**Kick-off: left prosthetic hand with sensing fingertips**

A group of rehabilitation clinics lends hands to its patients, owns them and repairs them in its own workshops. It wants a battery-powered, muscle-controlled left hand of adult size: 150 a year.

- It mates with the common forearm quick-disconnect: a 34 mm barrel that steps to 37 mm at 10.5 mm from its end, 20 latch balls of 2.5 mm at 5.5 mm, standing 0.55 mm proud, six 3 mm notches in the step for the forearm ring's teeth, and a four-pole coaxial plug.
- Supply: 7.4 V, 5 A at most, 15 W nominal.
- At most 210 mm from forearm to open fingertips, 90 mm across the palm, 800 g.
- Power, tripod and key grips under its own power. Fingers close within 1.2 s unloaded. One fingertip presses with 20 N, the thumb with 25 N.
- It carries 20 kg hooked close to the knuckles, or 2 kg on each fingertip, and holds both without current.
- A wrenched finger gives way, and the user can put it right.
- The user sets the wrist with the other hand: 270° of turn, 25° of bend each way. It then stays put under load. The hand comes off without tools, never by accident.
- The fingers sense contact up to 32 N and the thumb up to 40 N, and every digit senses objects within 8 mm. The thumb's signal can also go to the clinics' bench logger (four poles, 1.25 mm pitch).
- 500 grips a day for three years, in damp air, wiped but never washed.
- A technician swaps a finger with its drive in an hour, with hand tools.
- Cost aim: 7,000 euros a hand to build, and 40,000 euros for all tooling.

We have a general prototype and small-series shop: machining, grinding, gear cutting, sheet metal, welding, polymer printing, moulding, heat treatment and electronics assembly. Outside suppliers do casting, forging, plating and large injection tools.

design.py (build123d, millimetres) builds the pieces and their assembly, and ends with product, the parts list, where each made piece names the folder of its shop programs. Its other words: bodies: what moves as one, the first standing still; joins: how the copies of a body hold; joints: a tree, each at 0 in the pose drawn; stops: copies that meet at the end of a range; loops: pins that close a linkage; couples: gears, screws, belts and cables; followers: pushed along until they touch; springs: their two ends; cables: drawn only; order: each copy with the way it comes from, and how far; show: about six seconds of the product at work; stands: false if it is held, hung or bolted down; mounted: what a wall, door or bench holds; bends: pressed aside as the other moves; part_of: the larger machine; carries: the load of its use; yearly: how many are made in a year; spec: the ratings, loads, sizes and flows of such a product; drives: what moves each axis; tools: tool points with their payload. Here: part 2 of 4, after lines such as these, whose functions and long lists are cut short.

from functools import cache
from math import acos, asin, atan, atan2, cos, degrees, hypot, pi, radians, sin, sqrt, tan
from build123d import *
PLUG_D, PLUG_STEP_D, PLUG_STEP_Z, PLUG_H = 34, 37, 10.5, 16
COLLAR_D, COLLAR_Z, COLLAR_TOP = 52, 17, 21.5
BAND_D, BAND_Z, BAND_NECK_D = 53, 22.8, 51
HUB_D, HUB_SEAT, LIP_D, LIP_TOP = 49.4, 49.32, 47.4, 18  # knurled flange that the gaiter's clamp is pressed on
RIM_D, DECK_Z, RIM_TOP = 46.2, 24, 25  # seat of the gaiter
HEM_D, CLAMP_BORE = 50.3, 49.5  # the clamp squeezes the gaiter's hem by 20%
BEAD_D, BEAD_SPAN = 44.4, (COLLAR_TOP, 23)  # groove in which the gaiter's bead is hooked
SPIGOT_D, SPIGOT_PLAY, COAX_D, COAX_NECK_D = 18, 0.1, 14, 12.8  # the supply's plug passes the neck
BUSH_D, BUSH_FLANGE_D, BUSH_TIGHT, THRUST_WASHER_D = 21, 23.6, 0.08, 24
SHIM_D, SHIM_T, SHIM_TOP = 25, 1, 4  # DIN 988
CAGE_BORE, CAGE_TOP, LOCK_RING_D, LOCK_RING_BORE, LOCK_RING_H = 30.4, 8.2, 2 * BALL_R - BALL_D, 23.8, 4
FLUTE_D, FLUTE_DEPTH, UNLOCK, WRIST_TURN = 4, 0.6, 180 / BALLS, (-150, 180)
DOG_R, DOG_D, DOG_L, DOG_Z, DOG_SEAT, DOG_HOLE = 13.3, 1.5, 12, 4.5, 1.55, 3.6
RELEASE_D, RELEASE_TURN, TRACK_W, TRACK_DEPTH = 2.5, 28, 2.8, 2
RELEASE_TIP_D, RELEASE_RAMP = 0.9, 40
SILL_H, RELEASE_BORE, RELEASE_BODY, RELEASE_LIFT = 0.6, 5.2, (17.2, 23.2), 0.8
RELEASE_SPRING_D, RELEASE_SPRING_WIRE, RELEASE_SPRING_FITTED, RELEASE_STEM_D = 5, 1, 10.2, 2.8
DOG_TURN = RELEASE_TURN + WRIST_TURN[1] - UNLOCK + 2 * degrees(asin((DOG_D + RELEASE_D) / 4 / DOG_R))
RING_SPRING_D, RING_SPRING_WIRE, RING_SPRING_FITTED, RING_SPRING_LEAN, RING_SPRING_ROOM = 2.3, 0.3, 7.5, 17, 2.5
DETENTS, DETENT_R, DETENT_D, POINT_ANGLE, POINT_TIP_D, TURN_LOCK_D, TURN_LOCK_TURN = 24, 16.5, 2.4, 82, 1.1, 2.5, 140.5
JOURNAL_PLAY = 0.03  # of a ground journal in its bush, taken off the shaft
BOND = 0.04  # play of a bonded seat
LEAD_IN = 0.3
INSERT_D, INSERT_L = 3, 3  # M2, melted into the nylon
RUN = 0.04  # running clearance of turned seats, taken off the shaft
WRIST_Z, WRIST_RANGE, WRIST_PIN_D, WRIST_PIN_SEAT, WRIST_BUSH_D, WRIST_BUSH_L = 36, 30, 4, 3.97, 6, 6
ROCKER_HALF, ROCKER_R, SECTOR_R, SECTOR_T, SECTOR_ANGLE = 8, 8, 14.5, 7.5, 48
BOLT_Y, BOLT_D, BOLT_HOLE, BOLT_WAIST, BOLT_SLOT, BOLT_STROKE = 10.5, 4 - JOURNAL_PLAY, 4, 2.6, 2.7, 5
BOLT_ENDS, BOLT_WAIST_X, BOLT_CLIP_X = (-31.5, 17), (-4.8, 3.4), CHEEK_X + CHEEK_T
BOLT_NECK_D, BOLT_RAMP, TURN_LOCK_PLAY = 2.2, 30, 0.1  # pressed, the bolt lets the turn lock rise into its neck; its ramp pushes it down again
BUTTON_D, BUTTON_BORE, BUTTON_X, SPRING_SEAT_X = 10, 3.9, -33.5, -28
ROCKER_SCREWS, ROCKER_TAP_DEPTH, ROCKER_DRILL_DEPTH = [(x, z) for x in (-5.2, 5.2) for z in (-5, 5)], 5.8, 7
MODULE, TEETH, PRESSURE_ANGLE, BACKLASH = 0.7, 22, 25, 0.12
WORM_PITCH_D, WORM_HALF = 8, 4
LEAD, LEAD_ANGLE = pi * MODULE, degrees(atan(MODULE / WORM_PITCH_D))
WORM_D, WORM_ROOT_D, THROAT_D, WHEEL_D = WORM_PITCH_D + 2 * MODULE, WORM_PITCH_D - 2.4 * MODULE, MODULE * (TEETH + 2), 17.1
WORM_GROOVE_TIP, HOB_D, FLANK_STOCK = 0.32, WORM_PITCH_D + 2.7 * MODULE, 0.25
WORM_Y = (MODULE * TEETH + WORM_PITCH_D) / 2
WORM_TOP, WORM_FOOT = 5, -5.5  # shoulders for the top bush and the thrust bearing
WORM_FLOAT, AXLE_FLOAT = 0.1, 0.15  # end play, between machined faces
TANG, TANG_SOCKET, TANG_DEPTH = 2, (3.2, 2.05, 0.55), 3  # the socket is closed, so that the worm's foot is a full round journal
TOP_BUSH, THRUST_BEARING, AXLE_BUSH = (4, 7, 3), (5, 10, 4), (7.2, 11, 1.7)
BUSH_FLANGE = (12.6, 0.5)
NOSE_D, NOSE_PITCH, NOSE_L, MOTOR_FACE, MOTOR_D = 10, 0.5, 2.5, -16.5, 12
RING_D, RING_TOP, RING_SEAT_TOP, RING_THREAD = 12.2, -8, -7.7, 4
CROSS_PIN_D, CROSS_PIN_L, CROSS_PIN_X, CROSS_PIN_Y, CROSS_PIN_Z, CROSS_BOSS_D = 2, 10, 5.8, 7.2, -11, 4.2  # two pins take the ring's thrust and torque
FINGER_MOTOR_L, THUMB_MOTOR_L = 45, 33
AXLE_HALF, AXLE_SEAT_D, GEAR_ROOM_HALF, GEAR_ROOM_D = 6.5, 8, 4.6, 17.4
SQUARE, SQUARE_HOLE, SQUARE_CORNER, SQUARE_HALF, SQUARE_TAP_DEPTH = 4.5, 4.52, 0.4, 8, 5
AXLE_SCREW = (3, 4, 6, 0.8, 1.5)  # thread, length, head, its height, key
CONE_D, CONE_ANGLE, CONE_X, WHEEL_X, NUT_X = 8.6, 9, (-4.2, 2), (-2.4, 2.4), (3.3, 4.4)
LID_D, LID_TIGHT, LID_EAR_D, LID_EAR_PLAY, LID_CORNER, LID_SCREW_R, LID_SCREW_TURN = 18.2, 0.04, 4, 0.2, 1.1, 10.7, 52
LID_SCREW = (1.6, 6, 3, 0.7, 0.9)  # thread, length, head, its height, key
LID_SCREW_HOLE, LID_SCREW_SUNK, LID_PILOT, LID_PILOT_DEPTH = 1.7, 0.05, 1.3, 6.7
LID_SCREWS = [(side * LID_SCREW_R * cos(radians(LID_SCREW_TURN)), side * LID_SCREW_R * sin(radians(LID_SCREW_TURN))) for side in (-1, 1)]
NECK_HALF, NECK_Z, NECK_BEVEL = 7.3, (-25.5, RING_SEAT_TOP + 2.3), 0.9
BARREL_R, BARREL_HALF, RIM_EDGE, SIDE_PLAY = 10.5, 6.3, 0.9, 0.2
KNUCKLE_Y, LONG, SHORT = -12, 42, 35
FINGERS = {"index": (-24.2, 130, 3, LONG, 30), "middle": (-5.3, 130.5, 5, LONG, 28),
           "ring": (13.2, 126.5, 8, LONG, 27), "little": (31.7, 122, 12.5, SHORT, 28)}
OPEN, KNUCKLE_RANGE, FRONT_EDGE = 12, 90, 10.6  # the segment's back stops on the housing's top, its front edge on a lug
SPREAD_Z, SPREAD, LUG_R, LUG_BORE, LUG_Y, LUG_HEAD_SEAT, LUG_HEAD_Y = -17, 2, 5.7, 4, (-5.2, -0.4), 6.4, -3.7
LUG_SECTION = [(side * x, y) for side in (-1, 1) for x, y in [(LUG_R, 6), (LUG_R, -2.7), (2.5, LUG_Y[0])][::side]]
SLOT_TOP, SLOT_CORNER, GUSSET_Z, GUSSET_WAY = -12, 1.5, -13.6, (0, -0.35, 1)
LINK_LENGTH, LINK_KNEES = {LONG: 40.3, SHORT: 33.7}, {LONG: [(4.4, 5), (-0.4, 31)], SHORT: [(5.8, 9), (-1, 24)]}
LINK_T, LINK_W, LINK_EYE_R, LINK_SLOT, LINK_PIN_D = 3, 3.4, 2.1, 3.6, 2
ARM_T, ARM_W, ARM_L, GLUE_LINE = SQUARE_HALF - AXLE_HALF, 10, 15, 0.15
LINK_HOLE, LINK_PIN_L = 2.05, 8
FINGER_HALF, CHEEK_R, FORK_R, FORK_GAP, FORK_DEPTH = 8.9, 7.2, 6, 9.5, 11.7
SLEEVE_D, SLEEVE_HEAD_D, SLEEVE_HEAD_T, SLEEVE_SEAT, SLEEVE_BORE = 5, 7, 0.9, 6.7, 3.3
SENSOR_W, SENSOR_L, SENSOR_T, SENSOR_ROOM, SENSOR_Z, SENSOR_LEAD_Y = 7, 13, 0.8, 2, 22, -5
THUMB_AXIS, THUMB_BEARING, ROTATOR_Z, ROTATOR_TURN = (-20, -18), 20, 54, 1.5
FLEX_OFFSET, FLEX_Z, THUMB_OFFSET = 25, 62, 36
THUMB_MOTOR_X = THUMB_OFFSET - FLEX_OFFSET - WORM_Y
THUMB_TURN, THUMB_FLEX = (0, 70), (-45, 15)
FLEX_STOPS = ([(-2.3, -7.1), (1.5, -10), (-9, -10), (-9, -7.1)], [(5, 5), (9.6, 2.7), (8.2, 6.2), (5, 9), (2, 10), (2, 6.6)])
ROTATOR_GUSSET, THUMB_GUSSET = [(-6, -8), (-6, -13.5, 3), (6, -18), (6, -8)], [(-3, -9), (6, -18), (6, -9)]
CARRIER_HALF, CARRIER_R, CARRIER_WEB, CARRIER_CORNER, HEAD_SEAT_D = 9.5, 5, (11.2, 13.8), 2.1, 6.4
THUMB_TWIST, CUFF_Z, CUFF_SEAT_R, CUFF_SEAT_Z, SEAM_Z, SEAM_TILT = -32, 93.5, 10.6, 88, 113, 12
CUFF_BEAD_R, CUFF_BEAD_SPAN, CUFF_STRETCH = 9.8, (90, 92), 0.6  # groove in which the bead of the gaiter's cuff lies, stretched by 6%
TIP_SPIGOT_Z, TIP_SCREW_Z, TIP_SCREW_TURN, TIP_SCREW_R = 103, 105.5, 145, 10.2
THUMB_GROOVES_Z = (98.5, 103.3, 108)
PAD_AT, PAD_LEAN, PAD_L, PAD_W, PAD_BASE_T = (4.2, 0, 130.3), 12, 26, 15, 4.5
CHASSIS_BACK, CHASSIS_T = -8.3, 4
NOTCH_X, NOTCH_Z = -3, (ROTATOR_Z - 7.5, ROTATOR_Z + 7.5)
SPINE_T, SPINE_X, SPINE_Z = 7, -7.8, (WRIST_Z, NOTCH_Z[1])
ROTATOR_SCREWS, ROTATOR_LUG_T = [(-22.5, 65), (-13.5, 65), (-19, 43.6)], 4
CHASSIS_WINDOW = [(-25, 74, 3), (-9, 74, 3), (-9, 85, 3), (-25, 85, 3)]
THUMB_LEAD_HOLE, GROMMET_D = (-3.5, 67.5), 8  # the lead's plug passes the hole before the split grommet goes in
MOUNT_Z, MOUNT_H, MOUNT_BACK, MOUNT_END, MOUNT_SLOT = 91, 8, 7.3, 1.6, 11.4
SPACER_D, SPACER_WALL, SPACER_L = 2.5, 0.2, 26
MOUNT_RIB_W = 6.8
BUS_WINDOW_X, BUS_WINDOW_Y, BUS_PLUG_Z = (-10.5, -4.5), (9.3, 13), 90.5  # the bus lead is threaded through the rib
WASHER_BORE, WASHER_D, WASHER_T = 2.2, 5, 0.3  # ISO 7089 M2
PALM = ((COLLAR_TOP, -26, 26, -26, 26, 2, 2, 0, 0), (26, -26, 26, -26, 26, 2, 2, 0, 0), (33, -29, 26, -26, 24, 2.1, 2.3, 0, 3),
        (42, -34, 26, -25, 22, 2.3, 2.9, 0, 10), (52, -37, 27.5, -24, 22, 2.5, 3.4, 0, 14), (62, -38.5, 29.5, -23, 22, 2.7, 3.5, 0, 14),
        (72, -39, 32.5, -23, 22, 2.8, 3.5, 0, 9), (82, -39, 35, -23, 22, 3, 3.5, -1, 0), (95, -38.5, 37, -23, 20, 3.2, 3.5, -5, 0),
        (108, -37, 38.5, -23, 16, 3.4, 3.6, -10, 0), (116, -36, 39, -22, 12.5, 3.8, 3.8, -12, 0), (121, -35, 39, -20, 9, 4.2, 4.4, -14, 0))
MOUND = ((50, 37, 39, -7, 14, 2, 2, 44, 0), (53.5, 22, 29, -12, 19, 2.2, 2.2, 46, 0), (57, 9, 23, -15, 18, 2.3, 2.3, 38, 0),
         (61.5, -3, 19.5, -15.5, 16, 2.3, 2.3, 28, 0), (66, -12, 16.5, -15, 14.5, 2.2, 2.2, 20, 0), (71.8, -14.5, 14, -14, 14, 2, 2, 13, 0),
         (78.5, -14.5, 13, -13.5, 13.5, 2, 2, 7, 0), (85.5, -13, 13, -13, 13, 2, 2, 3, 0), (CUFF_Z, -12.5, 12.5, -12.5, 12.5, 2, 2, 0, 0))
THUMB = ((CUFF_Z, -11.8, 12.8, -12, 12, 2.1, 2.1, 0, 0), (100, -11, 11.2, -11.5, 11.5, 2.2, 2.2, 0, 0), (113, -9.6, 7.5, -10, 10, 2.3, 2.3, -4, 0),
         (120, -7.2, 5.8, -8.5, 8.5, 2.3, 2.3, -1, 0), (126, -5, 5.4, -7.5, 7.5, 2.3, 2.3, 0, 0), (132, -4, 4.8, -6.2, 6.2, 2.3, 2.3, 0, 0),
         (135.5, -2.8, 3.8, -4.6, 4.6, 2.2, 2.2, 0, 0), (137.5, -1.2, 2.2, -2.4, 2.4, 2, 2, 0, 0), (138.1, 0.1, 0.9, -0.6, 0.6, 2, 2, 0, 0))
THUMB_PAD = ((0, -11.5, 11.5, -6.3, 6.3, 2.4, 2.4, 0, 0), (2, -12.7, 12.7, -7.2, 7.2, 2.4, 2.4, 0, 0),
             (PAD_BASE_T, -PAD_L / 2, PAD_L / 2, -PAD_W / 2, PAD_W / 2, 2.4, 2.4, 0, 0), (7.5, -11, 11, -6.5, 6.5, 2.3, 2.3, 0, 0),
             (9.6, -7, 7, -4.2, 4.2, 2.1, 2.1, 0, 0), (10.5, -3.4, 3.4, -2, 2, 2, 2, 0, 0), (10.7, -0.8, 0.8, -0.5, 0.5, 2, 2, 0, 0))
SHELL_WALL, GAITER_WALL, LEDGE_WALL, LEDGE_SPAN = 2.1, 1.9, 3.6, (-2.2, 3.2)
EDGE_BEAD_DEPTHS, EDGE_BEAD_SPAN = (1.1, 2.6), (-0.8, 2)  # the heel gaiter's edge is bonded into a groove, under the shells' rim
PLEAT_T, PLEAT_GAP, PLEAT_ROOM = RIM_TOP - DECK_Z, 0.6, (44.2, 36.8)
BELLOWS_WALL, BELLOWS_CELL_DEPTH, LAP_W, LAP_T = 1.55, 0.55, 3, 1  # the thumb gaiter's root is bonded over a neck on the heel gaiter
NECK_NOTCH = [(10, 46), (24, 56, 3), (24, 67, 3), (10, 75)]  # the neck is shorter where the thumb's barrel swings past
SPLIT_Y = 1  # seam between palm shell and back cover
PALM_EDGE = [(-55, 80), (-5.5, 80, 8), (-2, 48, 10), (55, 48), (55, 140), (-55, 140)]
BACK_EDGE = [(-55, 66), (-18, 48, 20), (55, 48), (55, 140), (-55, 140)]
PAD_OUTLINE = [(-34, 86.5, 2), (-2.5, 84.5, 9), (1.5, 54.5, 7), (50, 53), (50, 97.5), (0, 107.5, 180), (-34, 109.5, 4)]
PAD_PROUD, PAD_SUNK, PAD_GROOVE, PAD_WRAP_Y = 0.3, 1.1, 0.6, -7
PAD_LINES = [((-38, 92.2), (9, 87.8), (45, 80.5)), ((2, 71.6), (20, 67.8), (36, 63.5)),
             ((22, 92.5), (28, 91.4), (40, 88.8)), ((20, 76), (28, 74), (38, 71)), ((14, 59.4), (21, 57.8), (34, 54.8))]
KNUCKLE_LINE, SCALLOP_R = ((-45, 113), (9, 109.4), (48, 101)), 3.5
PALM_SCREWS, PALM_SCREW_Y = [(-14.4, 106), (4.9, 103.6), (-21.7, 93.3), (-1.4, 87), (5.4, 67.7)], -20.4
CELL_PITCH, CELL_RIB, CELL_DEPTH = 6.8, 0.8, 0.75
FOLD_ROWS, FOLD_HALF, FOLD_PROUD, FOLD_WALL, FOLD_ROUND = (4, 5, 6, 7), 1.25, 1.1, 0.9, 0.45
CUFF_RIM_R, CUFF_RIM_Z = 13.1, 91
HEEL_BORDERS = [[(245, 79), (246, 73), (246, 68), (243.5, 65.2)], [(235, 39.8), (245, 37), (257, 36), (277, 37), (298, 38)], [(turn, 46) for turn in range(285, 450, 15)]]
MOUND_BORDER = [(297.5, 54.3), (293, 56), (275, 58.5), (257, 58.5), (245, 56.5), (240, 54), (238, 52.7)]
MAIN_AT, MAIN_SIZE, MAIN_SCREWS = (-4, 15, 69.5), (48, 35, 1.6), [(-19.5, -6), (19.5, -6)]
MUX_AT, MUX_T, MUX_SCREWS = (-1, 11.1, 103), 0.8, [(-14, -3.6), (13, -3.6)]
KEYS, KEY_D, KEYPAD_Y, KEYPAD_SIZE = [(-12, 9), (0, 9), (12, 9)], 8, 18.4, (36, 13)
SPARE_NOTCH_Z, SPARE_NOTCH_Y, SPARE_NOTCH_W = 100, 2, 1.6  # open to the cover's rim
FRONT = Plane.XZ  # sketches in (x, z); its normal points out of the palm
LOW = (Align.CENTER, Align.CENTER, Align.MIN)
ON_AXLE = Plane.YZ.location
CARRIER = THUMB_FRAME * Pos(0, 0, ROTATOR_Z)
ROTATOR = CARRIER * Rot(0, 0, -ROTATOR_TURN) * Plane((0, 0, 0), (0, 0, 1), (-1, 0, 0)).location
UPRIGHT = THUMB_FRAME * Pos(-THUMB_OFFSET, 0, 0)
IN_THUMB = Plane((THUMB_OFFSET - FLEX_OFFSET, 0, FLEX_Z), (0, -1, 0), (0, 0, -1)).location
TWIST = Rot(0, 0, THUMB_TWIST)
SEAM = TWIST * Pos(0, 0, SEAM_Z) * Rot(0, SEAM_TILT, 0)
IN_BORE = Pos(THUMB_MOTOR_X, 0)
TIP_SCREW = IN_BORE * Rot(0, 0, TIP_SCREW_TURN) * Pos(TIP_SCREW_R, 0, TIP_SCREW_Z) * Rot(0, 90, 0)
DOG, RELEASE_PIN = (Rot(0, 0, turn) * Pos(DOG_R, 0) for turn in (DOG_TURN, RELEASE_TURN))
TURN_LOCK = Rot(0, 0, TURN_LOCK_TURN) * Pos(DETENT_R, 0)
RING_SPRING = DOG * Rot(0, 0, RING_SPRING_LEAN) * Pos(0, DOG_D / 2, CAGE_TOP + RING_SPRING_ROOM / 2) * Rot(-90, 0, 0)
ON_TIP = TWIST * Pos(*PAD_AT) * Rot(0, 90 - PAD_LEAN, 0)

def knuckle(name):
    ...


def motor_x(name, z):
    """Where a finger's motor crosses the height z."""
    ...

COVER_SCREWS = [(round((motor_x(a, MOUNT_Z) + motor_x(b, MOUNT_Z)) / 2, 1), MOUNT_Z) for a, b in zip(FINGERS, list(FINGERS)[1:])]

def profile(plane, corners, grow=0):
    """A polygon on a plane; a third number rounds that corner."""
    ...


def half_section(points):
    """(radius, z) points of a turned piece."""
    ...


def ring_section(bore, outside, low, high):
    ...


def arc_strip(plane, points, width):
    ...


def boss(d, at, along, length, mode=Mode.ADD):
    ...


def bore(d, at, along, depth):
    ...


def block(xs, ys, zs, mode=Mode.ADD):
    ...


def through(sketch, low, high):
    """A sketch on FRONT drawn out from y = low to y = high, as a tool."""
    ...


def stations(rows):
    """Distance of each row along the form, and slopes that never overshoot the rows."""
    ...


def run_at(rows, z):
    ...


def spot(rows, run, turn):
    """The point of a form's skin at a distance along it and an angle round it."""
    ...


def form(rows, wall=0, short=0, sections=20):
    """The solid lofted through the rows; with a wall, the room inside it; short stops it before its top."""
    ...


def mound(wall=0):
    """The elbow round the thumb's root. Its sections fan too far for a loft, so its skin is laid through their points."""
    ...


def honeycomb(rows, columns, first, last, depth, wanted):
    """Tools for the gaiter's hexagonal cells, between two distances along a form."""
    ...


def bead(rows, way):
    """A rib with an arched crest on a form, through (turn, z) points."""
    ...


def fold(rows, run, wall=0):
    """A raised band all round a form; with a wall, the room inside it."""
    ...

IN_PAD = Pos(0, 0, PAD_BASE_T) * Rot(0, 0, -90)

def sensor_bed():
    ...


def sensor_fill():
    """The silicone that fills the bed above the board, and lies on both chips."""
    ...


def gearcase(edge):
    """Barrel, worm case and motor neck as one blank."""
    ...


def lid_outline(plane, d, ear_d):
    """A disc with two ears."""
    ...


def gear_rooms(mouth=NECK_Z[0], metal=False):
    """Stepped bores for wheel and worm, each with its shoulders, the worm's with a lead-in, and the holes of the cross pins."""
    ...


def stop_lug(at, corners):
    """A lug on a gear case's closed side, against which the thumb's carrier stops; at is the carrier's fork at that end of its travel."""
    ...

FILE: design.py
def make_thumb_body():
    with BuildPart() as grooves:
        for z in THUMB_GROOVES_Z:
            with Locations(Pos(12.5, 0, z - 1.4) * Rot(0, 12, 0)):
                Box(16, 30, 1.4)
        add(form(THUMB, 0.7, 22, 8), mode=Mode.SUBTRACT)
    with BuildPart() as part:
        add(TWIST * form(THUMB, sections=28))
        split(bisect_by=Plane(SEAM), keep=Keep.BOTTOM)
        add(TWIST * grooves.part, mode=Mode.SUBTRACT)
        # seat of the gaiter, gear case and way of the motor lead
        revolve(half_section([(0, 84), (9.2, 84), (CUFF_SEAT_R, CUFF_SEAT_Z), (CUFF_SEAT_R, CUFF_Z), (0, CUFF_Z)]), Axis.Z)
        revolve(ring_section(2 * CUFF_BEAD_R, 30, *CUFF_BEAD_SPAN), Axis.Z, mode=Mode.SUBTRACT)
        add(IN_THUMB * gearcase(1.4))
        extrude(IN_THUMB * profile(Plane.YZ, THUMB_GUSSET), GEAR_ROOM_HALF, both=True)
        for flexion, corners in zip(THUMB_FLEX, FLEX_STOPS):
            stop_lug(Pos(IN_THUMB.position) * Rot(0, -flexion, 0) * FRONT.location, corners)
        add(IN_THUMB * gear_rooms(FLEX_Z - SEAM_Z - 5), mode=Mode.SUBTRACT)
        block((-2.4, 2), (5, 8.4), (85.5, SEAM_Z + 3), Mode.SUBTRACT)
        block((-4.5, 3.3), (3, 12), (83.5, 87), Mode.SUBTRACT)  # the lead's plug passes it
        with Locations(TIP_SCREW):
            Cylinder(INSERT_D / 2, 2 * INSERT_L, mode=Mode.SUBTRACT)
            Cylinder(1.2, 10, mode=Mode.SUBTRACT)
    return part.part


def make_thumb_tip():
    with BuildPart() as part:
        add(TWIST * form(THUMB, sections=28))
        split(bisect_by=Plane(SEAM).offset(0.3), keep=Keep.TOP)
        with Locations(ON_TIP):
            Box(PAD_L, 2 * PAD_W, 5, align=LOW, mode=Mode.SUBTRACT)
            with Locations((-2, 0), (3, 0)):
                Cylinder(1.2, 4, mode=Mode.SUBTRACT)  # for the pad carrier's pegs
        # land and spigot that leave the seam open as a fine line
        with Locations(SEAM):
            Cylinder(7, 0.5, align=LOW)
        boss(MOTOR_D + 0.1, (THUMB_MOTOR_X, 0, TIP_SPIGOT_Z), (0, 0, 1), SEAM_Z + 2 - TIP_SPIGOT_Z)
        room = [(0, TIP_SPIGOT_Z), (5.1, TIP_SPIGOT_Z), (5.1, SEAM_Z - 0.5), (4.2, SEAM_Z + 4), (2, SEAM_Z + 11), (0, SEAM_Z + 12)]
        revolve(IN_BORE * half_section(room), Axis(IN_BORE), mode=Mode.SUBTRACT)
        # slit for the motor's lead, and hole for the set screw's tip
        block((-2.4, 2), (3, 8), (TIP_SPIGOT_Z, SEAM_Z - 1), Mode.SUBTRACT)
        with Locations(TIP_SCREW):
            Cylinder(1.05, 12, mode=Mode.SUBTRACT)
    return part.part


def pad_plinth():
    with BuildSketch(Plane.XY.offset(PAD_BASE_T)) as sketch:
        RectangleRounded(SENSOR_L + 3, SENSOR_W + 2.6, 1.5)
    return sketch.sketch


def pad_blank():
    with BuildPart() as part:
        add(form(THUMB_PAD))
        split(bisect_by=Plane.XY.offset(PAD_BASE_T), keep=Keep.BOTTOM)
        extrude(pad_plinth(), SENSOR_ROOM)
    return part.part


def make_pad_carrier():
    with BuildPart() as part:
        add(pad_blank())
        # bed of the sensor board, pegs and way of the wires
        add(IN_PAD * sensor_bed(), mode=Mode.SUBTRACT)
        for x in (-2, 3):
            boss(2.1, (x, 0, 0), (0, 0, -1), 1.7)
        block((-14, -3), (-2, 2), (1, 2.6), Mode.SUBTRACT)
        block((-6.5, -2), (-2, 2), (1, 5), Mode.SUBTRACT)
    return part.part


def make_thumb_pad():
    with BuildPart() as part:
        add(form(THUMB_PAD))
        split(bisect_by=Plane.XY.offset(PAD_BASE_T), keep=Keep.TOP)
        extrude(pad_plinth(), SENSOR_ROOM, mode=Mode.SUBTRACT)
        add(IN_PAD * sensor_fill())
    return part.part


# ---- Shells
def shell_zone(grow=0):
    """All that the two hard shells cover; the gaiter covers the rest."""
    return through(profile(FRONT, PALM_EDGE, grow), -60, SPLIT_Y - grow).fuse(through(profile(FRONT, BACK_EDGE, grow), SPLIT_Y - grow, 60))


@cache
def edge_band(span, depths):
    """A strip along the shells' edge, between two depths under the skin."""
    with BuildPart() as part:
        add(form(PALM, depths[0]))
        add(shell_zone(span[1]), mode=Mode.INTERSECT)
        add(shell_zone(span[0]), mode=Mode.SUBTRACT)
        add(form(PALM, depths[1]), mode=Mode.SUBTRACT)
    return part.part


@cache
def hard_shell():
    """Palm shell and back cover before they are parted."""
    with BuildPart() as openings:
        for name in FINGERS:
            with Locations(knuckle(name)):
                Cylinder(BARREL_R + 0.6, 2 * FINGER_HALF + 1.6, rotation=(0, 90, 0))
                with Locations((0, 6.8, 0)):
                    Box(2 * FINGER_HALF + 1.6, 13.6, 16.4)
            with BuildSketch(Plane(knuckle(name) * ON_AXLE)):  # way of the lid's ear
                SlotCenterPoint((LID_SCREWS[0][0] / 2, LID_SCREWS[0][1]), LID_SCREWS[0], LID_EAR_D + 1.2)
            extrude(amount=BARREL_HALF + 0.6, both=True)
            # the closed finger's room leaves the rim scalloped, with a peak between each two knuckles
            with BuildSketch(Plane(knuckle(name) * Rot(OPEN + KNUCKLE_RANGE, 0, 0))):
                RectangleRounded(2 * FINGER_HALF + 1, 17.2, SCALLOP_R)
            extrude(amount=24)
            extrude(knuckle(name) * profile(Plane.XY.offset(GUSSET_Z - 1), LUG_SECTION, 0.3), 6, dir=Vector(GUSSET_WAY).rotate(Axis.Y, FINGERS[name][2]).normalized())
            wide, rear = NECK_HALF + 1.1, WORM_Y + NECK_HALF + 0.5
            extrude(knuckle(name) * profile(Plane.XY, [(-wide - 0.3, -3.2, 2), (wide, -3.2, 2), (wide, rear, 4), (-wide - 0.3, rear, 3)]), -13.6)
        with Locations(knuckle("little") * ON_AXLE):
            Cylinder(BARREL_R + 0.6, FINGER_HALF + 4, align=LOW)
        block((FINGERS["index"][0], FINGERS["little"][0]), (KNUCKLE_Y - 7, SPLIT_Y + 0.3), (108, 130))
    with BuildPart() as part:
        add(form(PALM))
        add(shell_zone(), mode=Mode.INTERSECT)
        add(form(PALM, SHELL_WALL, 2), mode=Mode.SUBTRACT)
        add(edge_band(LEDGE_SPAN, (GAITER_WALL, LEDGE_WALL)))
        add(edge_band(EDGE_BEAD_SPAN, EDGE_BEAD_DEPTHS), mode=Mode.SUBTRACT)
        add(openings.part, mode=Mode.SUBTRACT)
    return part.part


def pad_zone(grow=0):
    return through(profile(FRONT, PAD_OUTLINE, grow), -40, PAD_WRAP_Y + grow)


def make_palm_shell():
    front = CHASSIS_BACK - CHASSIS_T
    with BuildPart() as lines:
        add(through(arc_strip(FRONT, KNUCKLE_LINE, 1.2), -40, 5))
        add(through(profile(FRONT, PALM_EDGE, -2.4) - profile(FRONT, PALM_EDGE, -3.2), -40, 5))
        add(form(PALM, 0.8), mode=Mode.SUBTRACT)
    with BuildPart() as part:
        add(hard_shell())
        block((-60, 60), (SPLIT_Y, 60), (0, 150), Mode.SUBTRACT)
        block((-60, -20), (-5, 5), (0, 77), Mode.SUBTRACT)
        add(lines.part, mode=Mode.SUBTRACT)
        add(pad_zone(0.3) - form(PALM, PAD_SUNK), mode=Mode.SUBTRACT)
        for x, z in PALM_SCREWS:  # posts down to the chassis
            boss(5.4, (x, front, z), (0, -1, 0), front - PALM_SCREW_Y + 0.9)
            bore(1.9, (x, front, z), (0, -1, 0), 15)
            bore(3.3, (x, PALM_SCREW_Y, z), (0, -1, 0), 6)
    return part.part


def make_palm_pad():
    with BuildPart() as grooves:
        for line in PAD_LINES:
            add(through(arc_strip(FRONT, line, 0.8), -40, 0))
        add(form(PALM, PAD_GROOVE - PAD_PROUD), mode=Mode.SUBTRACT)
    with BuildPart() as part:
        add(form(PALM, -PAD_PROUD))
        add(pad_zone(), mode=Mode.INTERSECT)
        add(form(PALM, PAD_SUNK), mode=Mode.SUBTRACT)
        add(grooves.part, mode=Mode.SUBTRACT)
        for x, z in PALM_SCREWS:
            bore(3.2, (x, -15, z), (0, -1, 0), 15)
    return part.part


def make_back_cover():
    x, board, z = MAIN_AT
    rib = (MOUNT_Z - MOUNT_RIB_W / 2, MOUNT_Z + MOUNT_RIB_W / 2)
    with BuildPart() as inside:
        block((-60, 60), (MOUNT_BACK, 25), rib)  # backs the finger mount from wall to wall
        block(BUS_WINDOW_X, BUS_WINDOW_Y, rib, Mode.SUBTRACT)
        block(BUS_WINDOW_X, (0, BUS_WINDOW_Y[1]), (BUS_PLUG_Z, rib[1]), Mode.SUBTRACT)  # room to draw the bus plug
        for u, v in COVER_SCREWS:
            boss(WASHER_D + 3, (u, CHASSIS_BACK + SPACER_L - 1.5, v), (0, 1, 0), 10)  # wall round the washer's seat
        for (u, y, v), screws in ((MAIN_AT, MAIN_SCREWS), (MUX_AT, MUX_SCREWS)):
            for du, dv in screws:
                boss(6, (u + du, y, v + dv), (0, 1, 0), 12)
        with Locations((x, KEYPAD_Y + 4, z + KEYS[0][1])):
            Box(KEYPAD_SIZE[0] + 1, 8, KEYPAD_SIZE[1] + 1)
        add(form(PALM, PAD_SUNK), mode=Mode.INTERSECT)
    with BuildPart() as part:
        add(hard_shell())
        extrude(profile(Plane.YZ, [(SPLIT_Y, 150), (SPLIT_Y, 76.5), (-5, 76.5), (-5, 0), (-60, 0), (-60, 150)]), -60, mode=Mode.SUBTRACT)
        block((-10, 60), (-60, SPLIT_Y), (0, 150), Mode.SUBTRACT)
        add(inside.part)
        for u, v in COVER_SCREWS:
            bore(SPACER_D + 0.3, (u, MOUNT_BACK, v), (0, 1, 0), 20)
            bore(WASHER_D + 0.4, (u, CHASSIS_BACK + SPACER_L, v), (0, 1, 0), 10)
        for (u, y, v), screws in ((MAIN_AT, MAIN_SCREWS), (MUX_AT, MUX_SCREWS)):
            for du, dv in screws:
                bore(INSERT_D, (u + du, y, v + dv), (0, 1, 0), INSERT_L + 0.8)
        # way for the end of the rotator's motor
        with BuildSketch(Plane(ROTATOR * Pos(0, WORM_Y - 5, MOTOR_FACE - THUMB_MOTOR_L - 0.3))):
            SlotCenterToCenter(10, 10, rotation=90)
        extrude(amount=6, mode=Mode.SUBTRACT)
        for du, dv in KEYS:
            bore(KEY_D + 0.5, (x + du, board, z + dv), (0, 1, 0), 12)
        with BuildSketch(Plane.YZ.offset(-30)):
            with Locations((SPLIT_Y, SPARE_NOTCH_Z)):
                SlotCenterToCenter(2 * (SPARE_NOTCH_Y - SPLIT_Y), SPARE_NOTCH_W)
        extrude(amount=-12, mode=Mode.SUBTRACT)
    return part.part


# ---- Gaiter, parted round the root of the thumb so that its cores can be drawn
def carrier_room(play):
    """Room in the gaiter's neck for the corners of the thumb's carrier."""
    with BuildPart() as part:
        with BuildSketch(Plane(CARRIER * Pos(-CARRIER_WEB[1], 0) * ON_AXLE)):
            RectangleRounded(2 * (CARRIER_HALF + play), 2 * (CARRIER_HALF + play), 1.4 + play)
        extrude(amount=5.9 + play, both=True)
    return part.part


def pleat_room(z, grow=0):
    with BuildSketch(Plane.XY.offset(z)) as sketch:
        SlotOverall(*(size + 2 * grow for size in PLEAT_ROOM))
    return sketch.sketch


def gaiter_foot():
    """The hem with its bead, under the clamp, and the pleat above it."""
    lip, top = RIM_TOP + PLEAT_GAP, RIM_TOP + PLEAT_GAP + PLEAT_T
    with BuildPart() as slit:
        boss(BAND_D, (0, 0, RIM_TOP), (0, 0, 1), PLEAT_GAP)
        extrude(pleat_room(RIM_TOP, PLEAT_T), PLEAT_GAP, mode=Mode.SUBTRACT)
        fillet(slit.faces().filter_by(Axis.Z).edges(), 0.25)
    with BuildPart() as part:
        revolve(half_section([(0, DECK_Z), (RIM_D / 2, DECK_Z), (RIM_D / 2, BEAD_SPAN[1]), *((BEAD_D / 2, z) for z in BEAD_SPAN[::-1]), (HEM_D / 2 - 0.7, COLLAR_TOP),
                              (HEM_D / 2, COLLAR_TOP + 1), (HEM_D / 2, RIM_TOP), (HEM_D / 2 - 0.3, lip), (HEM_D / 2 - 0.3, top), (0, top)]), Axis.Z)
        extrude(pleat_room(DECK_Z), top - DECK_Z, mode=Mode.SUBTRACT)
        chamfer(part.edges(Select.LAST).filter_by(Plane.XY), 0.6)
        add(slit.part, mode=Mode.SUBTRACT)
    return part.part


def make_heel_gaiter():
    neck, window = (UPRIGHT * mound(wall) for wall in (BELLOWS_WALL, BELLOWS_WALL + LAP_T))

    def bare(run, turn):
        p = spot(PALM, run, turn)
        return p.Z < (80 if p.X < -4 and p.Y < SPLIT_Y else 49 + max(0, -18 - p.X) / 2) and not neck.is_inside(p)

    with BuildPart() as part:
        add(form(PALM))
        add(shell_zone(0.3), mode=Mode.SUBTRACT)
        add((neck & form(PALM, -LAP_W)) - UPRIGHT * through(profile(FRONT, NECK_NOTCH), -20, 0))
        add(window, mode=Mode.SUBTRACT)
        add(carrier_room(0.1), mode=Mode.SUBTRACT)
        bore(BUTTON_D + 0.4, (-20, BOLT_Y, WRIST_Z), (-1, 0, 0), 20)
        add(form(PALM, GAITER_WALL), mode=Mode.SUBTRACT)
        add(edge_band(EDGE_BEAD_SPAN, EDGE_BEAD_DEPTHS))
        bore(BAND_D + 2, (0, 0, COLLAR_Z), (0, 0, 1), RIM_TOP + PLEAT_GAP - COLLAR_Z)
        add(gaiter_foot())
        add(Compound(honeycomb(PALM, 32, 8, run_at(PALM, 80), CELL_DEPTH, bare)) - UPRIGHT * mound(), mode=Mode.SUBTRACT)
        add([bead(PALM, border) for border in HEEL_BORDERS])
    return part.part


def make_thumb_gaiter():
    """Its four hollow folds give 12 mm on the outer side and 32 mm at the web, where the open, opposed thumb asks 28 mm: they unfold, and the skin is not stretched."""
    heel, marks = UPRIGHT.inverse() * form(PALM, -0.05), stations(MOUND)[0]

    def bare(run, turn):
        return (spot(MOUND, run + 3, turn) - spot(MOUND, run - 3, turn)).length > 3.2 and not heel.is_inside(spot(MOUND, run, turn))

    with BuildPart() as part:
        add(mound())
        add(honeycomb(MOUND, 14, 8, marks[-1] - 5.4, BELLOWS_CELL_DEPTH, bare), mode=Mode.SUBTRACT)
        add([bead(MOUND, MOUND_BORDER), *(fold(MOUND, marks[row]) for row in FOLD_ROWS)])
        add([mound(BELLOWS_WALL), heel], mode=Mode.SUBTRACT)
        add([fold(MOUND, marks[row], FOLD_WALL) for row in FOLD_ROWS], mode=Mode.SUBTRACT)
        # cuff: a rim outside, and inside a bead that grips in the thumb's groove
        low, high = CUFF_BEAD_SPAN
        revolve(half_section([(CUFF_SEAT_R, low - 1), (CUFF_SEAT_R + 1, low - 1), (CUFF_SEAT_R + 1, CUFF_RIM_Z), (CUFF_RIM_R, CUFF_RIM_Z, 0.4), (CUFF_RIM_R, CUFF_Z, 0.4), (CUFF_SEAT_R, CUFF_Z),
                              (CUFF_SEAT_R, high), (CUFF_BEAD_R - CUFF_STRETCH, high), (CUFF_BEAD_R - CUFF_STRETCH, low), (CUFF_SEAT_R, low)]), Axis.Z)
    return part.part


def make_keypad():
    """Three keys on a web, standing on the main board; z points out of the back of the hand."""
    web = KEYPAD_Y - MAIN_AT[1]
    with BuildPart() as part:
        with BuildSketch(Plane.XY.offset(web)):
            RectangleRounded(*KEYPAD_SIZE, 2)
        extrude(amount=-0.9)
        with Locations(*[(u, 0, web) for u, _ in KEYS]):
            Cone(KEY_D / 2, KEY_D / 2 - 0.15, 4.4, align=LOW)
        fillet(part.edges().group_by(Axis.Z)[-1], 0.8)
        with Locations(*[(u, 0, 2.2) for u, _ in KEYS]):
            Cone(1.3, 1.5, web - 3.1, align=LOW)
        with GridLocations(KEYPAD_SIZE[0] - 4, KEYPAD_SIZE[1] - 4, 2, 2):
            Cone(1.1, 1.3, web - 0.9, align=LOW)
    return part.part


def make_finger_mount():
    """Rubber comb that centres the four motors and lets the fingers give sideways."""
    low, high = MOUNT_Z - MOUNT_H / 2, MOUNT_Z + MOUNT_H / 2
    end = MOTOR_D / 2 + MOUNT_END
    with BuildPart() as part:
        outline = [(motor_x("index", low) - end, low), (motor_x("little", low) + end, low), (motor_x("little", high) + end, high), (motor_x("index", high) - end, high)]
        extrude(profile(FRONT.offset(-MOUNT_BACK), outline), MOUNT_BACK - CHASSIS_BACK)
        for name in FINGERS:
            with BuildSketch(Plane(knuckle(name))):
                with Locations((0, WORM_Y - 6)):
                    SlotCenterToCenter(12, MOUNT_SLOT, rotation=90)
            extrude(amount=-60, mode=Mode.SUBTRACT)
        for x, z in COVER_SCREWS:
            bore(SPACER_D, (x, MOUNT_BACK, z), (0, -1, 0), 20)
    return part.part


def make_cover_spacer():
    """Carries a cover screw's load past the rubber to the chassis."""
    return tube(SPACER_D - 2 * SPACER_WALL, SPACER_D, SPACER_L)


# ---- Worm drive
FOOT_R, TOP_R, JOURNAL_R = ((sizes[0] - JOURNAL_PLAY) / 2 for sizes in (THRUST_BEARING, TOP_BUSH, AXLE_BUSH))
RING_FLOOR = WORM_FOOT - THRUST_BEARING[2]
WORM_START, WORM_END, WORM_SHOULDER = MOTOR_FACE + RING_THREAD, WORM_TOP + TOP_BUSH[2], WORM_TOP - WORM_FLOAT
WORM_OUTSIDE = [(FOOT_R - 0.3, WORM_START), (FOOT_R, WORM_START + 0.3), (FOOT_R, WORM_FOOT),
                (3.1, WORM_FOOT), (3.1, -WORM_HALF), (WORM_D / 2, -WORM_HALF), (WORM_D / 2, WORM_HALF - 0.6), (WORM_D / 2 - 0.6, WORM_HALF), (3.1, WORM_HALF), (3.1, WORM_SHOULDER),
                (TOP_R, WORM_SHOULDER), (TOP_R, WORM_END - 0.3), (TOP_R - 0.3, WORM_END)]
NUT_PITCH, RELIEF_X, RELIEF_R, AXLE_SHOULDER = 0.5, (CONE_X[1], NUT_X[0] - 0.4), 3.65, GEAR_ROOM_HALF - AXLE_FLOAT / 2
CONE, WHEEL_INSIDE = ([(CONE_D / 2 + (WHEEL_X[1] - x) * tan(radians(CONE_ANGLE)), x) for x in span] for span in (CONE_X, WHEEL_X))
AXLE_OUTSIDE = [(JOURNAL_R - 0.2, -AXLE_HALF), (JOURNAL_R, 0.2 - AXLE_HALF), (JOURNAL_R, -AXLE_SHOULDER), (5, -AXLE_SHOULDER), *CONE,
                (AXLE_SEAT_D / 2, CONE_X[1]), (AXLE_SEAT_D / 2, AXLE_SHOULDER - 0.1), (AXLE_SEAT_D / 2 - 0.1, AXLE_SHOULDER), (JOURNAL_R, AXLE_SHOULDER),
                (JOURNAL_R, AXLE_HALF - 0.2), (JOURNAL_R - 0.2, AXLE_HALF)]
NUT_D, NUT_HOLE_D, NUT_HOLES = 13, 1, [(-5.3, 0), (5.3, 0)]
FLANGE_SEAT = GEAR_ROOM_HALF + BUSH_FLANGE[1]
LID_INSIDE = [(BUSH_FLANGE[0] / 2 + 0.3, GEAR_ROOM_HALF), (BUSH_FLANGE[0] / 2 + 0.3, FLANGE_SEAT), (AXLE_BUSH[1] / 2 + 0.2, FLANGE_SEAT),
              ((AXLE_BUSH[1] + BOND) / 2, FLANGE_SEAT + 0.2), ((AXLE_BUSH[1] + BOND) / 2, BARREL_HALF)]
AXLE_BUSH_OUTSIDE = [(AXLE_BUSH[1] / 2 - 0.15, BARREL_HALF), (AXLE_BUSH[1] / 2, BARREL_HALF - 0.15), (AXLE_BUSH[1] / 2, FLANGE_SEAT),
                     (BUSH_FLANGE[0] / 2, FLANGE_SEAT), (BUSH_FLANGE[0] / 2, GEAR_ROOM_HALF)]


def solid_section(outside):
    return half_section([(0, outside[0][1]), *outside, (0, outside[-1][1])])

def make_worm():
    root, top = WORM_ROOT_D / 2, WORM_D / 2 + 0.2
    narrow = WORM_GROOVE_TIP / 2
    wide = narrow + (top - root) * tan(radians(PRESSURE_ANGLE))
    turn = sweep(half_section([(root, -narrow), (top, -wide), (top, wide), (root, narrow)]), Helix(LEAD, LEAD, root), is_frenet=True)
    with BuildPart() as part:
        revolve(Rot(0, 0, 90) * solid_section(WORM_OUTSIDE), Axis.Z)
        for k in range(-3, 3):
            add(Pos(0, 0, k * LEAD) * turn, mode=Mode.SUBTRACT)
        with BuildSketch(Plane.XY.offset(WORM_START)):
            RectangleRounded(*TANG_SOCKET)
        extrude(amount=TANG_DEPTH, mode=Mode.SUBTRACT)
    return part.part


def hob_reach(z):
    """How far the hob's tip stands from its axis, at a distance from the worm's middle plane."""
    return sqrt((HOB_D / 2) ** 2 - z ** 2)


def tooth_gap(z, stock=0):
    """The gap that a hob of the worm's form rolls into the wheel at a distance from the worm's middle plane, less the stock that it leaves on each flank."""
    pitch_r, slope, rise = MODULE * TEETH / 2, tan(radians(PRESSURE_ANGLE)), LEAD / 2 / pi
    reach, tip, base = hob_reach(z) - 1.15 * stock, hob_reach(z) - stock - 0.1, WORM_Y - WHEEL_D / 2 - 0.1

    def flank(y, side):
        r = hypot(y, z)
        along = side * (LEAD / 4 + BACKLASH / 2 - stock + (WORM_PITCH_D / 2 - r) * slope) + rise * atan2(z, y)
        contact = (pitch_r + y - WORM_Y) / (side * slope * y / r + rise * z / r / r)
        return Vector(WORM_Y - y, contact, z).rotate(Axis.Z, degrees((along - contact) / pitch_r))

    left, right = ([flank(tip + (base - tip) * k / 4, side) for k in range(5)] for side in (-1, 1))
    root = ((left[0] + right[0]) / 2 - (0, 0, z)).normalized() * (WORM_Y - reach)
    with BuildLine() as gap:
        add([Edge.make_spline(side, parameters=list(range(len(side)))) for side in (left, right[::-1])])
        Polyline(left[-1], (left[-1] + right[-1]) / 2 + (1, 0, 0), right[-1])
        ThreePointArc(right[0], root + (0, 0, z), left[0])
    return gap.wire()


def make_worm_wheel():
    """Throated: each gap is roughed straight through and then hollowed, so that the teeth wrap the worm and bear along a line."""
    low, high = WHEEL_X
    twist = degrees(2 / TEETH / WORM_PITCH_D)
    with BuildPart() as gap:
        add(Solid.make_loft([Pos(0, 0, z) * Rot(0, 0, twist * z) * tooth_gap(0, FLANK_STOCK) for z in (low - 0.2, 0, high + 0.2)]))
        add(Solid.make_loft([tooth_gap(z) for z in (low - 0.1, low / 2, 0, high / 2, high + 0.1)]))
    with BuildPart() as part:
        revolve(half_section([*WHEEL_INSIDE, (WHEEL_D / 2, high), (WHEEL_D / 2, low)]), Axis.Z)
        Torus(WORM_Y, WORM_Y - THROAT_D / 2, mode=Mode.SUBTRACT)
        with PolarLocations(0, TEETH, 180 / TEETH):
            add(gap.part, mode=Mode.SUBTRACT)
    return part.part


def square_hole(plane):
    with BuildSketch(plane) as sketch:
        RectangleRounded(SQUARE_HOLE, SQUARE_HOLE, SQUARE_CORNER)
    return sketch.sketch


def make_axle():
    with BuildPart() as part:
        revolve(solid_section(AXLE_OUTSIDE), Axis.Z)
        revolve(ring_section(2 * RELIEF_R, 12, *RELIEF_X), Axis.Z, mode=Mode.SUBTRACT)
        extrude(square_hole(Plane.XY), AXLE_HALF, both=True, mode=Mode.SUBTRACT)
    return part.part


def make_square_pin():
    with BuildPart() as part:
        with BuildSketch():
            RectangleRounded(SQUARE, SQUARE, SQUARE_CORNER)
            Circle(1.25, mode=Mode.SUBTRACT)
        extrude(amount=SQUARE_HALF, both=True)
        for end in (-1, 1):
            bore(AXLE_SCREW[0], (0, 0, end * SQUARE_HALF), (0, 0, -end), SQUARE_TAP_DEPTH)
    return part.part


def make_axle_bush():
    """Its greased gap also shuts the gear case."""
    with BuildPart() as part:
        revolve(half_section([*AXLE_BUSH_OUTSIDE, (AXLE_BUSH[0] / 2, GEAR_ROOM_HALF), (AXLE_BUSH[0] / 2, BARREL_HALF)]), Axis.Z)
    return part.part


def make_clutch_nut():
    with BuildPart() as part:
        revolve(ring_section(AXLE_SEAT_D, NUT_D, *NUT_X), Axis.Z)
        with Locations(*[(x, y, NUT_X[1]) for x, y in NUT_HOLES]):
            Hole(NUT_HOLE_D / 2)
    return part.part


RING_OUTSIDE = [(RING_D / 2, MOTOR_FACE), (RING_D / 2, RING_TOP - LEAD_IN), (RING_D / 2 - LEAD_IN, RING_TOP)]


def make_motor_ring():
    """Screwed on the motor's nose at the bench, it carries the thrust bearing and the worm's foot; the whole slides into the neck and is pinned."""
    with BuildPart() as part:
        revolve(solid_section(RING_OUTSIDE), Axis.Z)
        bore(NOSE_D, (0, 0, MOTOR_FACE), (0, 0, 1), RING_THREAD - 1.5 * NOSE_PITCH)
        bore(NOSE_D - NOSE_PITCH, (0, 0, MOTOR_FACE), (0, 0, 1), RING_THREAD)
        bore(THRUST_BEARING[0], (0, 0, MOTOR_FACE), (0, 0, 1), RING_TOP - MOTOR_FACE)
        bore(THRUST_BEARING[1] + RUN, (0, 0, RING_FLOOR), (0, 0, 1), RING_TOP - RING_FLOOR)
        for side in (-1, 1):
            block((side * (CROSS_PIN_X - CROSS_PIN_D / 2), side * RING_D), (-RING_D, RING_D), (CROSS_PIN_Z - CROSS_PIN_D / 2, CROSS_PIN_Z + CROSS_PIN_D / 2), Mode.SUBTRACT)
    return part.part


def make_gear_lid():
    """With its screws and the worm out, a push on the axle's far end takes it off."""
    with BuildPart() as part:
        extrude(lid_outline(Plane.XY.offset(GEAR_ROOM_HALF), LID_D + LID_TIGHT, LID_EAR_D), BARREL_HALF - GEAR_ROOM_HALF)
        chamfer(part.edges().group_by(Axis.Z)[0], 0.2)
        revolve(solid_section(LID_INSIDE), Axis.Z, mode=Mode.SUBTRACT)
        with Locations(*[(*place, BARREL_HALF) for place in LID_SCREWS]):
            CounterSinkHole(LID_SCREW_HOLE / 2, LID_SCREW[2] / 2 + LID_SCREW_SUNK, counter_sink_angle=90)
    return part.part


def make_drive_arm():
    with BuildPart() as part:
        extrude(profile(Plane.XY, [(-ARM_W / 2, -ARM_W / 2, 4.5), (ARM_W / 2, -ARM_W / 2, 4.5), (ARM_W / 2, ARM_L, 1.5), (-ARM_W / 2, ARM_L, 1.5)]), ARM_T)
        extrude(square_hole(Plane.XY), ARM_T, mode=Mode.SUBTRACT)
    return part.part


def link(length):
    """Bowed so that it clears the knuckle in a closed fist; y runs from the anchor to the fingertip's pin."""
    eyes = [(0, 0), (0, LINK_LENGTH[length])]
    with BuildPart() as part:
        with BuildSketch():
            with BuildLine(mode=Mode.PRIVATE) as spine:
                FilletPolyline(eyes[0], *LINK_KNEES[length], eyes[1], radius=7)
            SlotArc(spine.wire(), LINK_W)
            with Locations(*eyes):
                Circle(LINK_EYE_R)
                Circle(LINK_HOLE / 2, mode=Mode.SUBTRACT)
        extrude(amount=LINK_T)
    return part.part


def make_link():
    return link(LONG)


def make_short_link():
    return link(SHORT)


SLEEVE_OUTSIDE = [(SLEEVE_HEAD_D / 2 - 0.3, -SLEEVE_SEAT - SLEEVE_HEAD_T), (SLEEVE_HEAD_D / 2, -SLEEVE_SEAT - SLEEVE_HEAD_T + 0.3), (SLEEVE_HEAD_D / 2, -SLEEVE_SEAT),
                  (SLEEVE_D / 2 - RUN, -SLEEVE_SEAT), (SLEEVE_D / 2 - RUN, SLEEVE_SEAT - 0.4), (SLEEVE_D / 2 - 0.2, SLEEVE_SEAT - 0.1)]
SLEEVE_TAP_DEPTH = 7.5


def make_pivot_sleeve():
    with BuildPart() as part:
        revolve(solid_section(SLEEVE_OUTSIDE), Axis.Z)
        Cylinder(SLEEVE_BORE / 2, 20, mode=Mode.SUBTRACT)
        bore(4, (0, 0, SLEEVE_SEAT), (0, 0, -1), SLEEVE_TAP_DEPTH)
    return part.part


# ---- Thumb carrier and chassis
FLEX_AT = (-FLEX_OFFSET, FLEX_Z - ROTATOR_Z)
FORK_INNER = BARREL_HALF + SIDE_PLAY
CARRIER_END, CARRIER_TOP = -FLEX_OFFSET - CARRIER_R, FLEX_AT[1] + 6
CARRIER_SIDE = [(CARRIER_R, -CARRIER_HALF), (CARRIER_R, -FORK_INNER), (-CARRIER_WEB[0], -FORK_INNER, CARRIER_CORNER), (-CARRIER_WEB[0], FORK_INNER, CARRIER_CORNER),
                (CARRIER_R, FORK_INNER), (CARRIER_R, CARRIER_HALF), (-13, CARRIER_HALF, 5), (-22, CARRIER_TOP, 5), (CARRIER_END, CARRIER_TOP, 4),
                (CARRIER_END, FLEX_AT[1] - 5, 5), (-CARRIER_WEB[1], -CARRIER_HALF, 3)]
CARRIER_PLAN = [(x, side * y, *r) for side in (-1, 1) for x, y, *r in
                [(CARRIER_R, 4.6, 4.5), (-3, 5.4, 5), (-CARRIER_WEB[0], CARRIER_HALF, 3), (CARRIER_END, CARRIER_HALF), (CARRIER_END, FORK_INNER), (-CARRIER_WEB[1], FORK_INNER, CARRIER_CORNER)][::side]]


def make_thumb_carrier():
    """Double fork, with closed square eyes for the pins of both thumb axles."""
    with BuildPart() as part:
        extrude(profile(FRONT, CARRIER_SIDE), CARRIER_HALF, both=True)
        extrude(profile(Plane.XY, CARRIER_PLAN), 20, both=True, mode=Mode.INTERSECT)
        for plane in (Plane.XY, FRONT.shift_origin((FLEX_AT[0], 0, FLEX_AT[1]))):
            extrude(square_hole(plane), 12, both=True, mode=Mode.SUBTRACT)
            for side in (-1, 1):
                bore(HEAD_SEAT_D, plane.origin + plane.z_dir * side * SQUARE_HALF, plane.z_dir * side, 3)
    return part.part


def on_chassis(name, x, z):
    """A point of a knuckle housing, in the chassis's plane."""
    point = (knuckle(name) * Pos(x, 0, z)).position
    return point.X, point.Z


CHASSIS_TOP = SLOT_TOP - 1.2
CHASSIS_OUTLINE = [(-ROCKER_HALF, 28, 2), (ROCKER_HALF, 28, 2), (ROCKER_HALF, 41, 3), (16, 48, 6), (24, 84, 20), (*on_chassis("little", 4.4, -21), 20), (*on_chassis("little", 4.4, CHASSIS_TOP), 3),
                   (*on_chassis("little", -10, CHASSIS_TOP), 3), (*on_chassis("ring", 4, CHASSIS_TOP), 3), (*on_chassis("ring", -10, CHASSIS_TOP), 3),
                   (*on_chassis("middle", 4, CHASSIS_TOP), 3), (*on_chassis("middle", -4, CHASSIS_TOP), 3), (*on_chassis("index", 9, CHASSIS_TOP), 3),
                   (*on_chassis("index", -5.5, CHASSIS_TOP), 3), (-31, NOTCH_Z[1], 3), (NOTCH_X, NOTCH_Z[1], 3), (NOTCH_X, NOTCH_Z[0], 3), (-21.8, NOTCH_Z[0], 2.8),
                   (-21.8, 40.3, 2.8), (-ROCKER_HALF, 41.5, 2.2)]
CHASSIS_TAPS = {3: [on_chassis(name, 0, SPREAD_Z) for name in FINGERS], 2.5: ROTATOR_SCREWS, 2: COVER_SCREWS, 1.6: PALM_SCREWS}
CHASSIS_HOLES = {2.9: [(x, WRIST_Z + z) for x, z in ROCKER_SCREWS], GROMMET_D: [THUMB_LEAD_HOLE]}


def make_chassis():
    """x and y are the hand's x and z; z = 0 is the back face."""
    with BuildPart() as part:
        extrude(profile(Plane.XY, CHASSIS_OUTLINE), SPINE_T)
        for xs, ys in (((-50, 50), (0, SPINE_Z[0])), ((-50, 50), (SPINE_Z[1], 150)), ((-50, SPINE_X), SPINE_Z), ((-50, NOTCH_X), (ROTATOR_Z, 150))):
            block(xs, ys, (CHASSIS_T, SPINE_T), Mode.SUBTRACT)
        extrude(profile(Plane.XY, CHASSIS_WINDOW), CHASSIS_T, mode=Mode.SUBTRACT)
        for d, places in (CHASSIS_TAPS | CHASSIS_HOLES).items():
            with Locations(*[(x, y, CHASSIS_T) for x, y in places]):
                Hole(d / 2)
    return part.part


# ---- Wrist
BUSH_OUTSIDE = [(BUSH_D / 2 - 0.3, PLUG_H - 0.2), ((BUSH_D + BUSH_TIGHT) / 2, PLUG_H - 0.8), ((BUSH_D + BUSH_TIGHT) / 2, CAGE_TOP), (BUSH_FLANGE_D / 2, CAGE_TOP), (BUSH_FLANGE_D / 2, SHIM_TOP)]
BUSH_BORE = SPIGOT_D + BUSH_TIGHT  # pressed in, it closes to the spigot's nominal size
SPIGOT_R, SPIGOT_END, COAX_TOP = (SPIGOT_D - SPIGOT_PLAY) / 2, 0.2, 18
COLLAR_OUTSIDE = [(SPIGOT_R - 0.4, SPIGOT_END), (SPIGOT_R, SPIGOT_END + 0.5), (SPIGOT_R, COLLAR_Z), (LIP_D / 2 - 0.1, COLLAR_Z), (LIP_D / 2 - 0.1, LIP_TOP),
                  (HUB_D / 2 - 0.3, LIP_TOP), (HUB_D / 2, LIP_TOP + 0.3), (HUB_D / 2, COLLAR_TOP), (RIM_D / 2, COLLAR_TOP), (RIM_D / 2, DECK_Z - LEAD_IN), (RIM_D / 2 - LEAD_IN, DECK_Z)]
COLLAR_INSIDE = [(COAX_D / 2 + 0.4, SPIGOT_END), (COAX_D / 2, SPIGOT_END + 0.6), (COAX_D / 2, COAX_TOP), (COAX_NECK_D / 2, COAX_TOP), (COAX_NECK_D / 2, COLLAR_TOP - 0.5),
                 (COAX_NECK_D / 2 + 0.5, COLLAR_TOP), (COAX_NECK_D / 2 + 0.5, DECK_Z)]
CLAMP_OUTSIDE = [(BAND_D / 2 - 0.4, RIM_TOP), (BAND_D / 2, RIM_TOP - 0.4), (BAND_D / 2, BAND_Z), (BAND_NECK_D / 2, BAND_Z), (BAND_NECK_D / 2, COLLAR_TOP),
                 (COLLAR_D / 2, COLLAR_TOP), (COLLAR_D / 2, COLLAR_Z)]
CLAMP_INSIDE = [(HEM_D / 2, RIM_TOP), (CLAMP_BORE / 2, RIM_TOP - 0.6), (CLAMP_BORE / 2, COLLAR_TOP), (HUB_SEAT / 2, COLLAR_TOP - 0.5), (HUB_SEAT / 2, LIP_TOP),
                (LIP_D / 2, LIP_TOP), (LIP_D / 2, COLLAR_Z)]
BUTTON_SKIRT = -BOLT_CLIP_X - BOLT_STROKE
BUTTON_OUTSIDE = [(BUTTON_D / 2 - 0.8, BUTTON_X), (BUTTON_D / 2, BUTTON_X + 0.8), (BUTTON_D / 2, BUTTON_SKIRT)]
BOLT_OUTSIDE = [(BOLT_D / 2 - LEAD_IN, BOLT_ENDS[0]), (BOLT_D / 2, BOLT_ENDS[0] + LEAD_IN), (BOLT_D / 2, BOLT_ENDS[1] - LEAD_IN), (BOLT_D / 2 - LEAD_IN, BOLT_ENDS[1])]
BOLT_NECK_X = [TURN_LOCK.position.X - BOLT_STROKE + side * TURN_LOCK_D / 2 - 0.2 for side in (-1, 1)]
BOLT_NECK = [(BOLT_HOLE / 2 + 0.2, BOLT_NECK_X[0]), *((BOLT_NECK_D / 2, x) for x in BOLT_NECK_X),
             (BOLT_HOLE / 2 + 0.2, BOLT_NECK_X[1] + ((BOLT_HOLE - BOLT_NECK_D) / 2 + 0.2) / tan(radians(BOLT_RAMP)))]
POINT_SLOPE, TRACK_FLOOR, RELEASE_ROOF = tan(radians(POINT_ANGLE / 2)), PLUG_H - TRACK_DEPTH, RELEASE_BODY[1] + RELEASE_SPRING_FITTED
TURN_LOCK_R, RELEASE_R = ((d - JOURNAL_PLAY) / 2 for d in (TURN_LOCK_D, RELEASE_BORE))
TURN_LOCK_TIP, TURN_LOCK_TOP = PLUG_H - (DETENT_D - POINT_TIP_D) / 2 / POINT_SLOPE, WRIST_Z - BOLT_D / 2 - TURN_LOCK_PLAY
TURN_LOCK_OUTSIDE = [(POINT_TIP_D / 2, TURN_LOCK_TIP), (TURN_LOCK_R, TURN_LOCK_TIP + (TURN_LOCK_R - POINT_TIP_D / 2) / POINT_SLOPE),
                     (TURN_LOCK_R, TURN_LOCK_TOP - LEAD_IN), (TURN_LOCK_R - LEAD_IN / tan(radians(BOLT_RAMP)), TURN_LOCK_TOP)]
RELEASE_OUTSIDE = [(RELEASE_TIP_D / 2, TRACK_FLOOR), (RELEASE_D / 2, TRACK_FLOOR + (RELEASE_D - RELEASE_TIP_D) / 2 * tan(radians(RELEASE_RAMP))), (RELEASE_D / 2, RELEASE_BODY[0]),
                   (RELEASE_R, RELEASE_BODY[0]), (RELEASE_R, RELEASE_BODY[1] - 0.2), (RELEASE_R - 0.2, RELEASE_BODY[1]), (RELEASE_STEM_D / 2, RELEASE_BODY[1]),
                   (RELEASE_STEM_D / 2, RELEASE_ROOF - RELEASE_LIFT - LEAD_IN), (RELEASE_STEM_D / 2 - LEAD_IN, RELEASE_ROOF - RELEASE_LIFT)]
SPRING_ROOM_D = 7
DOG_HOLE_AT = (Rot(0, 0, UNLOCK / 2) * DOG).position
TRACK_START = RELEASE_TURN + WRIST_TURN[0] + degrees((TRACK_W - RELEASE_D) / 2 / DOG_R)
TRACK_ENDS = {TRACK_DEPTH - SILL_H: DOG_TURN + UNLOCK / 2, TRACK_DEPTH: RELEASE_TURN + WRIST_TURN[1] - 360 / DETENTS - 0.5}  # depth: turn at which it ends
SPRING_POCKET = [(RING_SPRING * Pos(0, RING_SPRING_ROOM / 2, z)).position for z in (0, RING_SPRING_FITTED - sqrt(RING_SPRING_ROOM ** 2 - RING_SPRING_D ** 2) / 2)]


def release_track(end):
    return arc_strip(Plane.XY.offset(PLUG_H), [(DOG_R * cos(radians(a)), DOG_R * sin(radians(a))) for a in (TRACK_START, RELEASE_TURN, end)], TRACK_W)
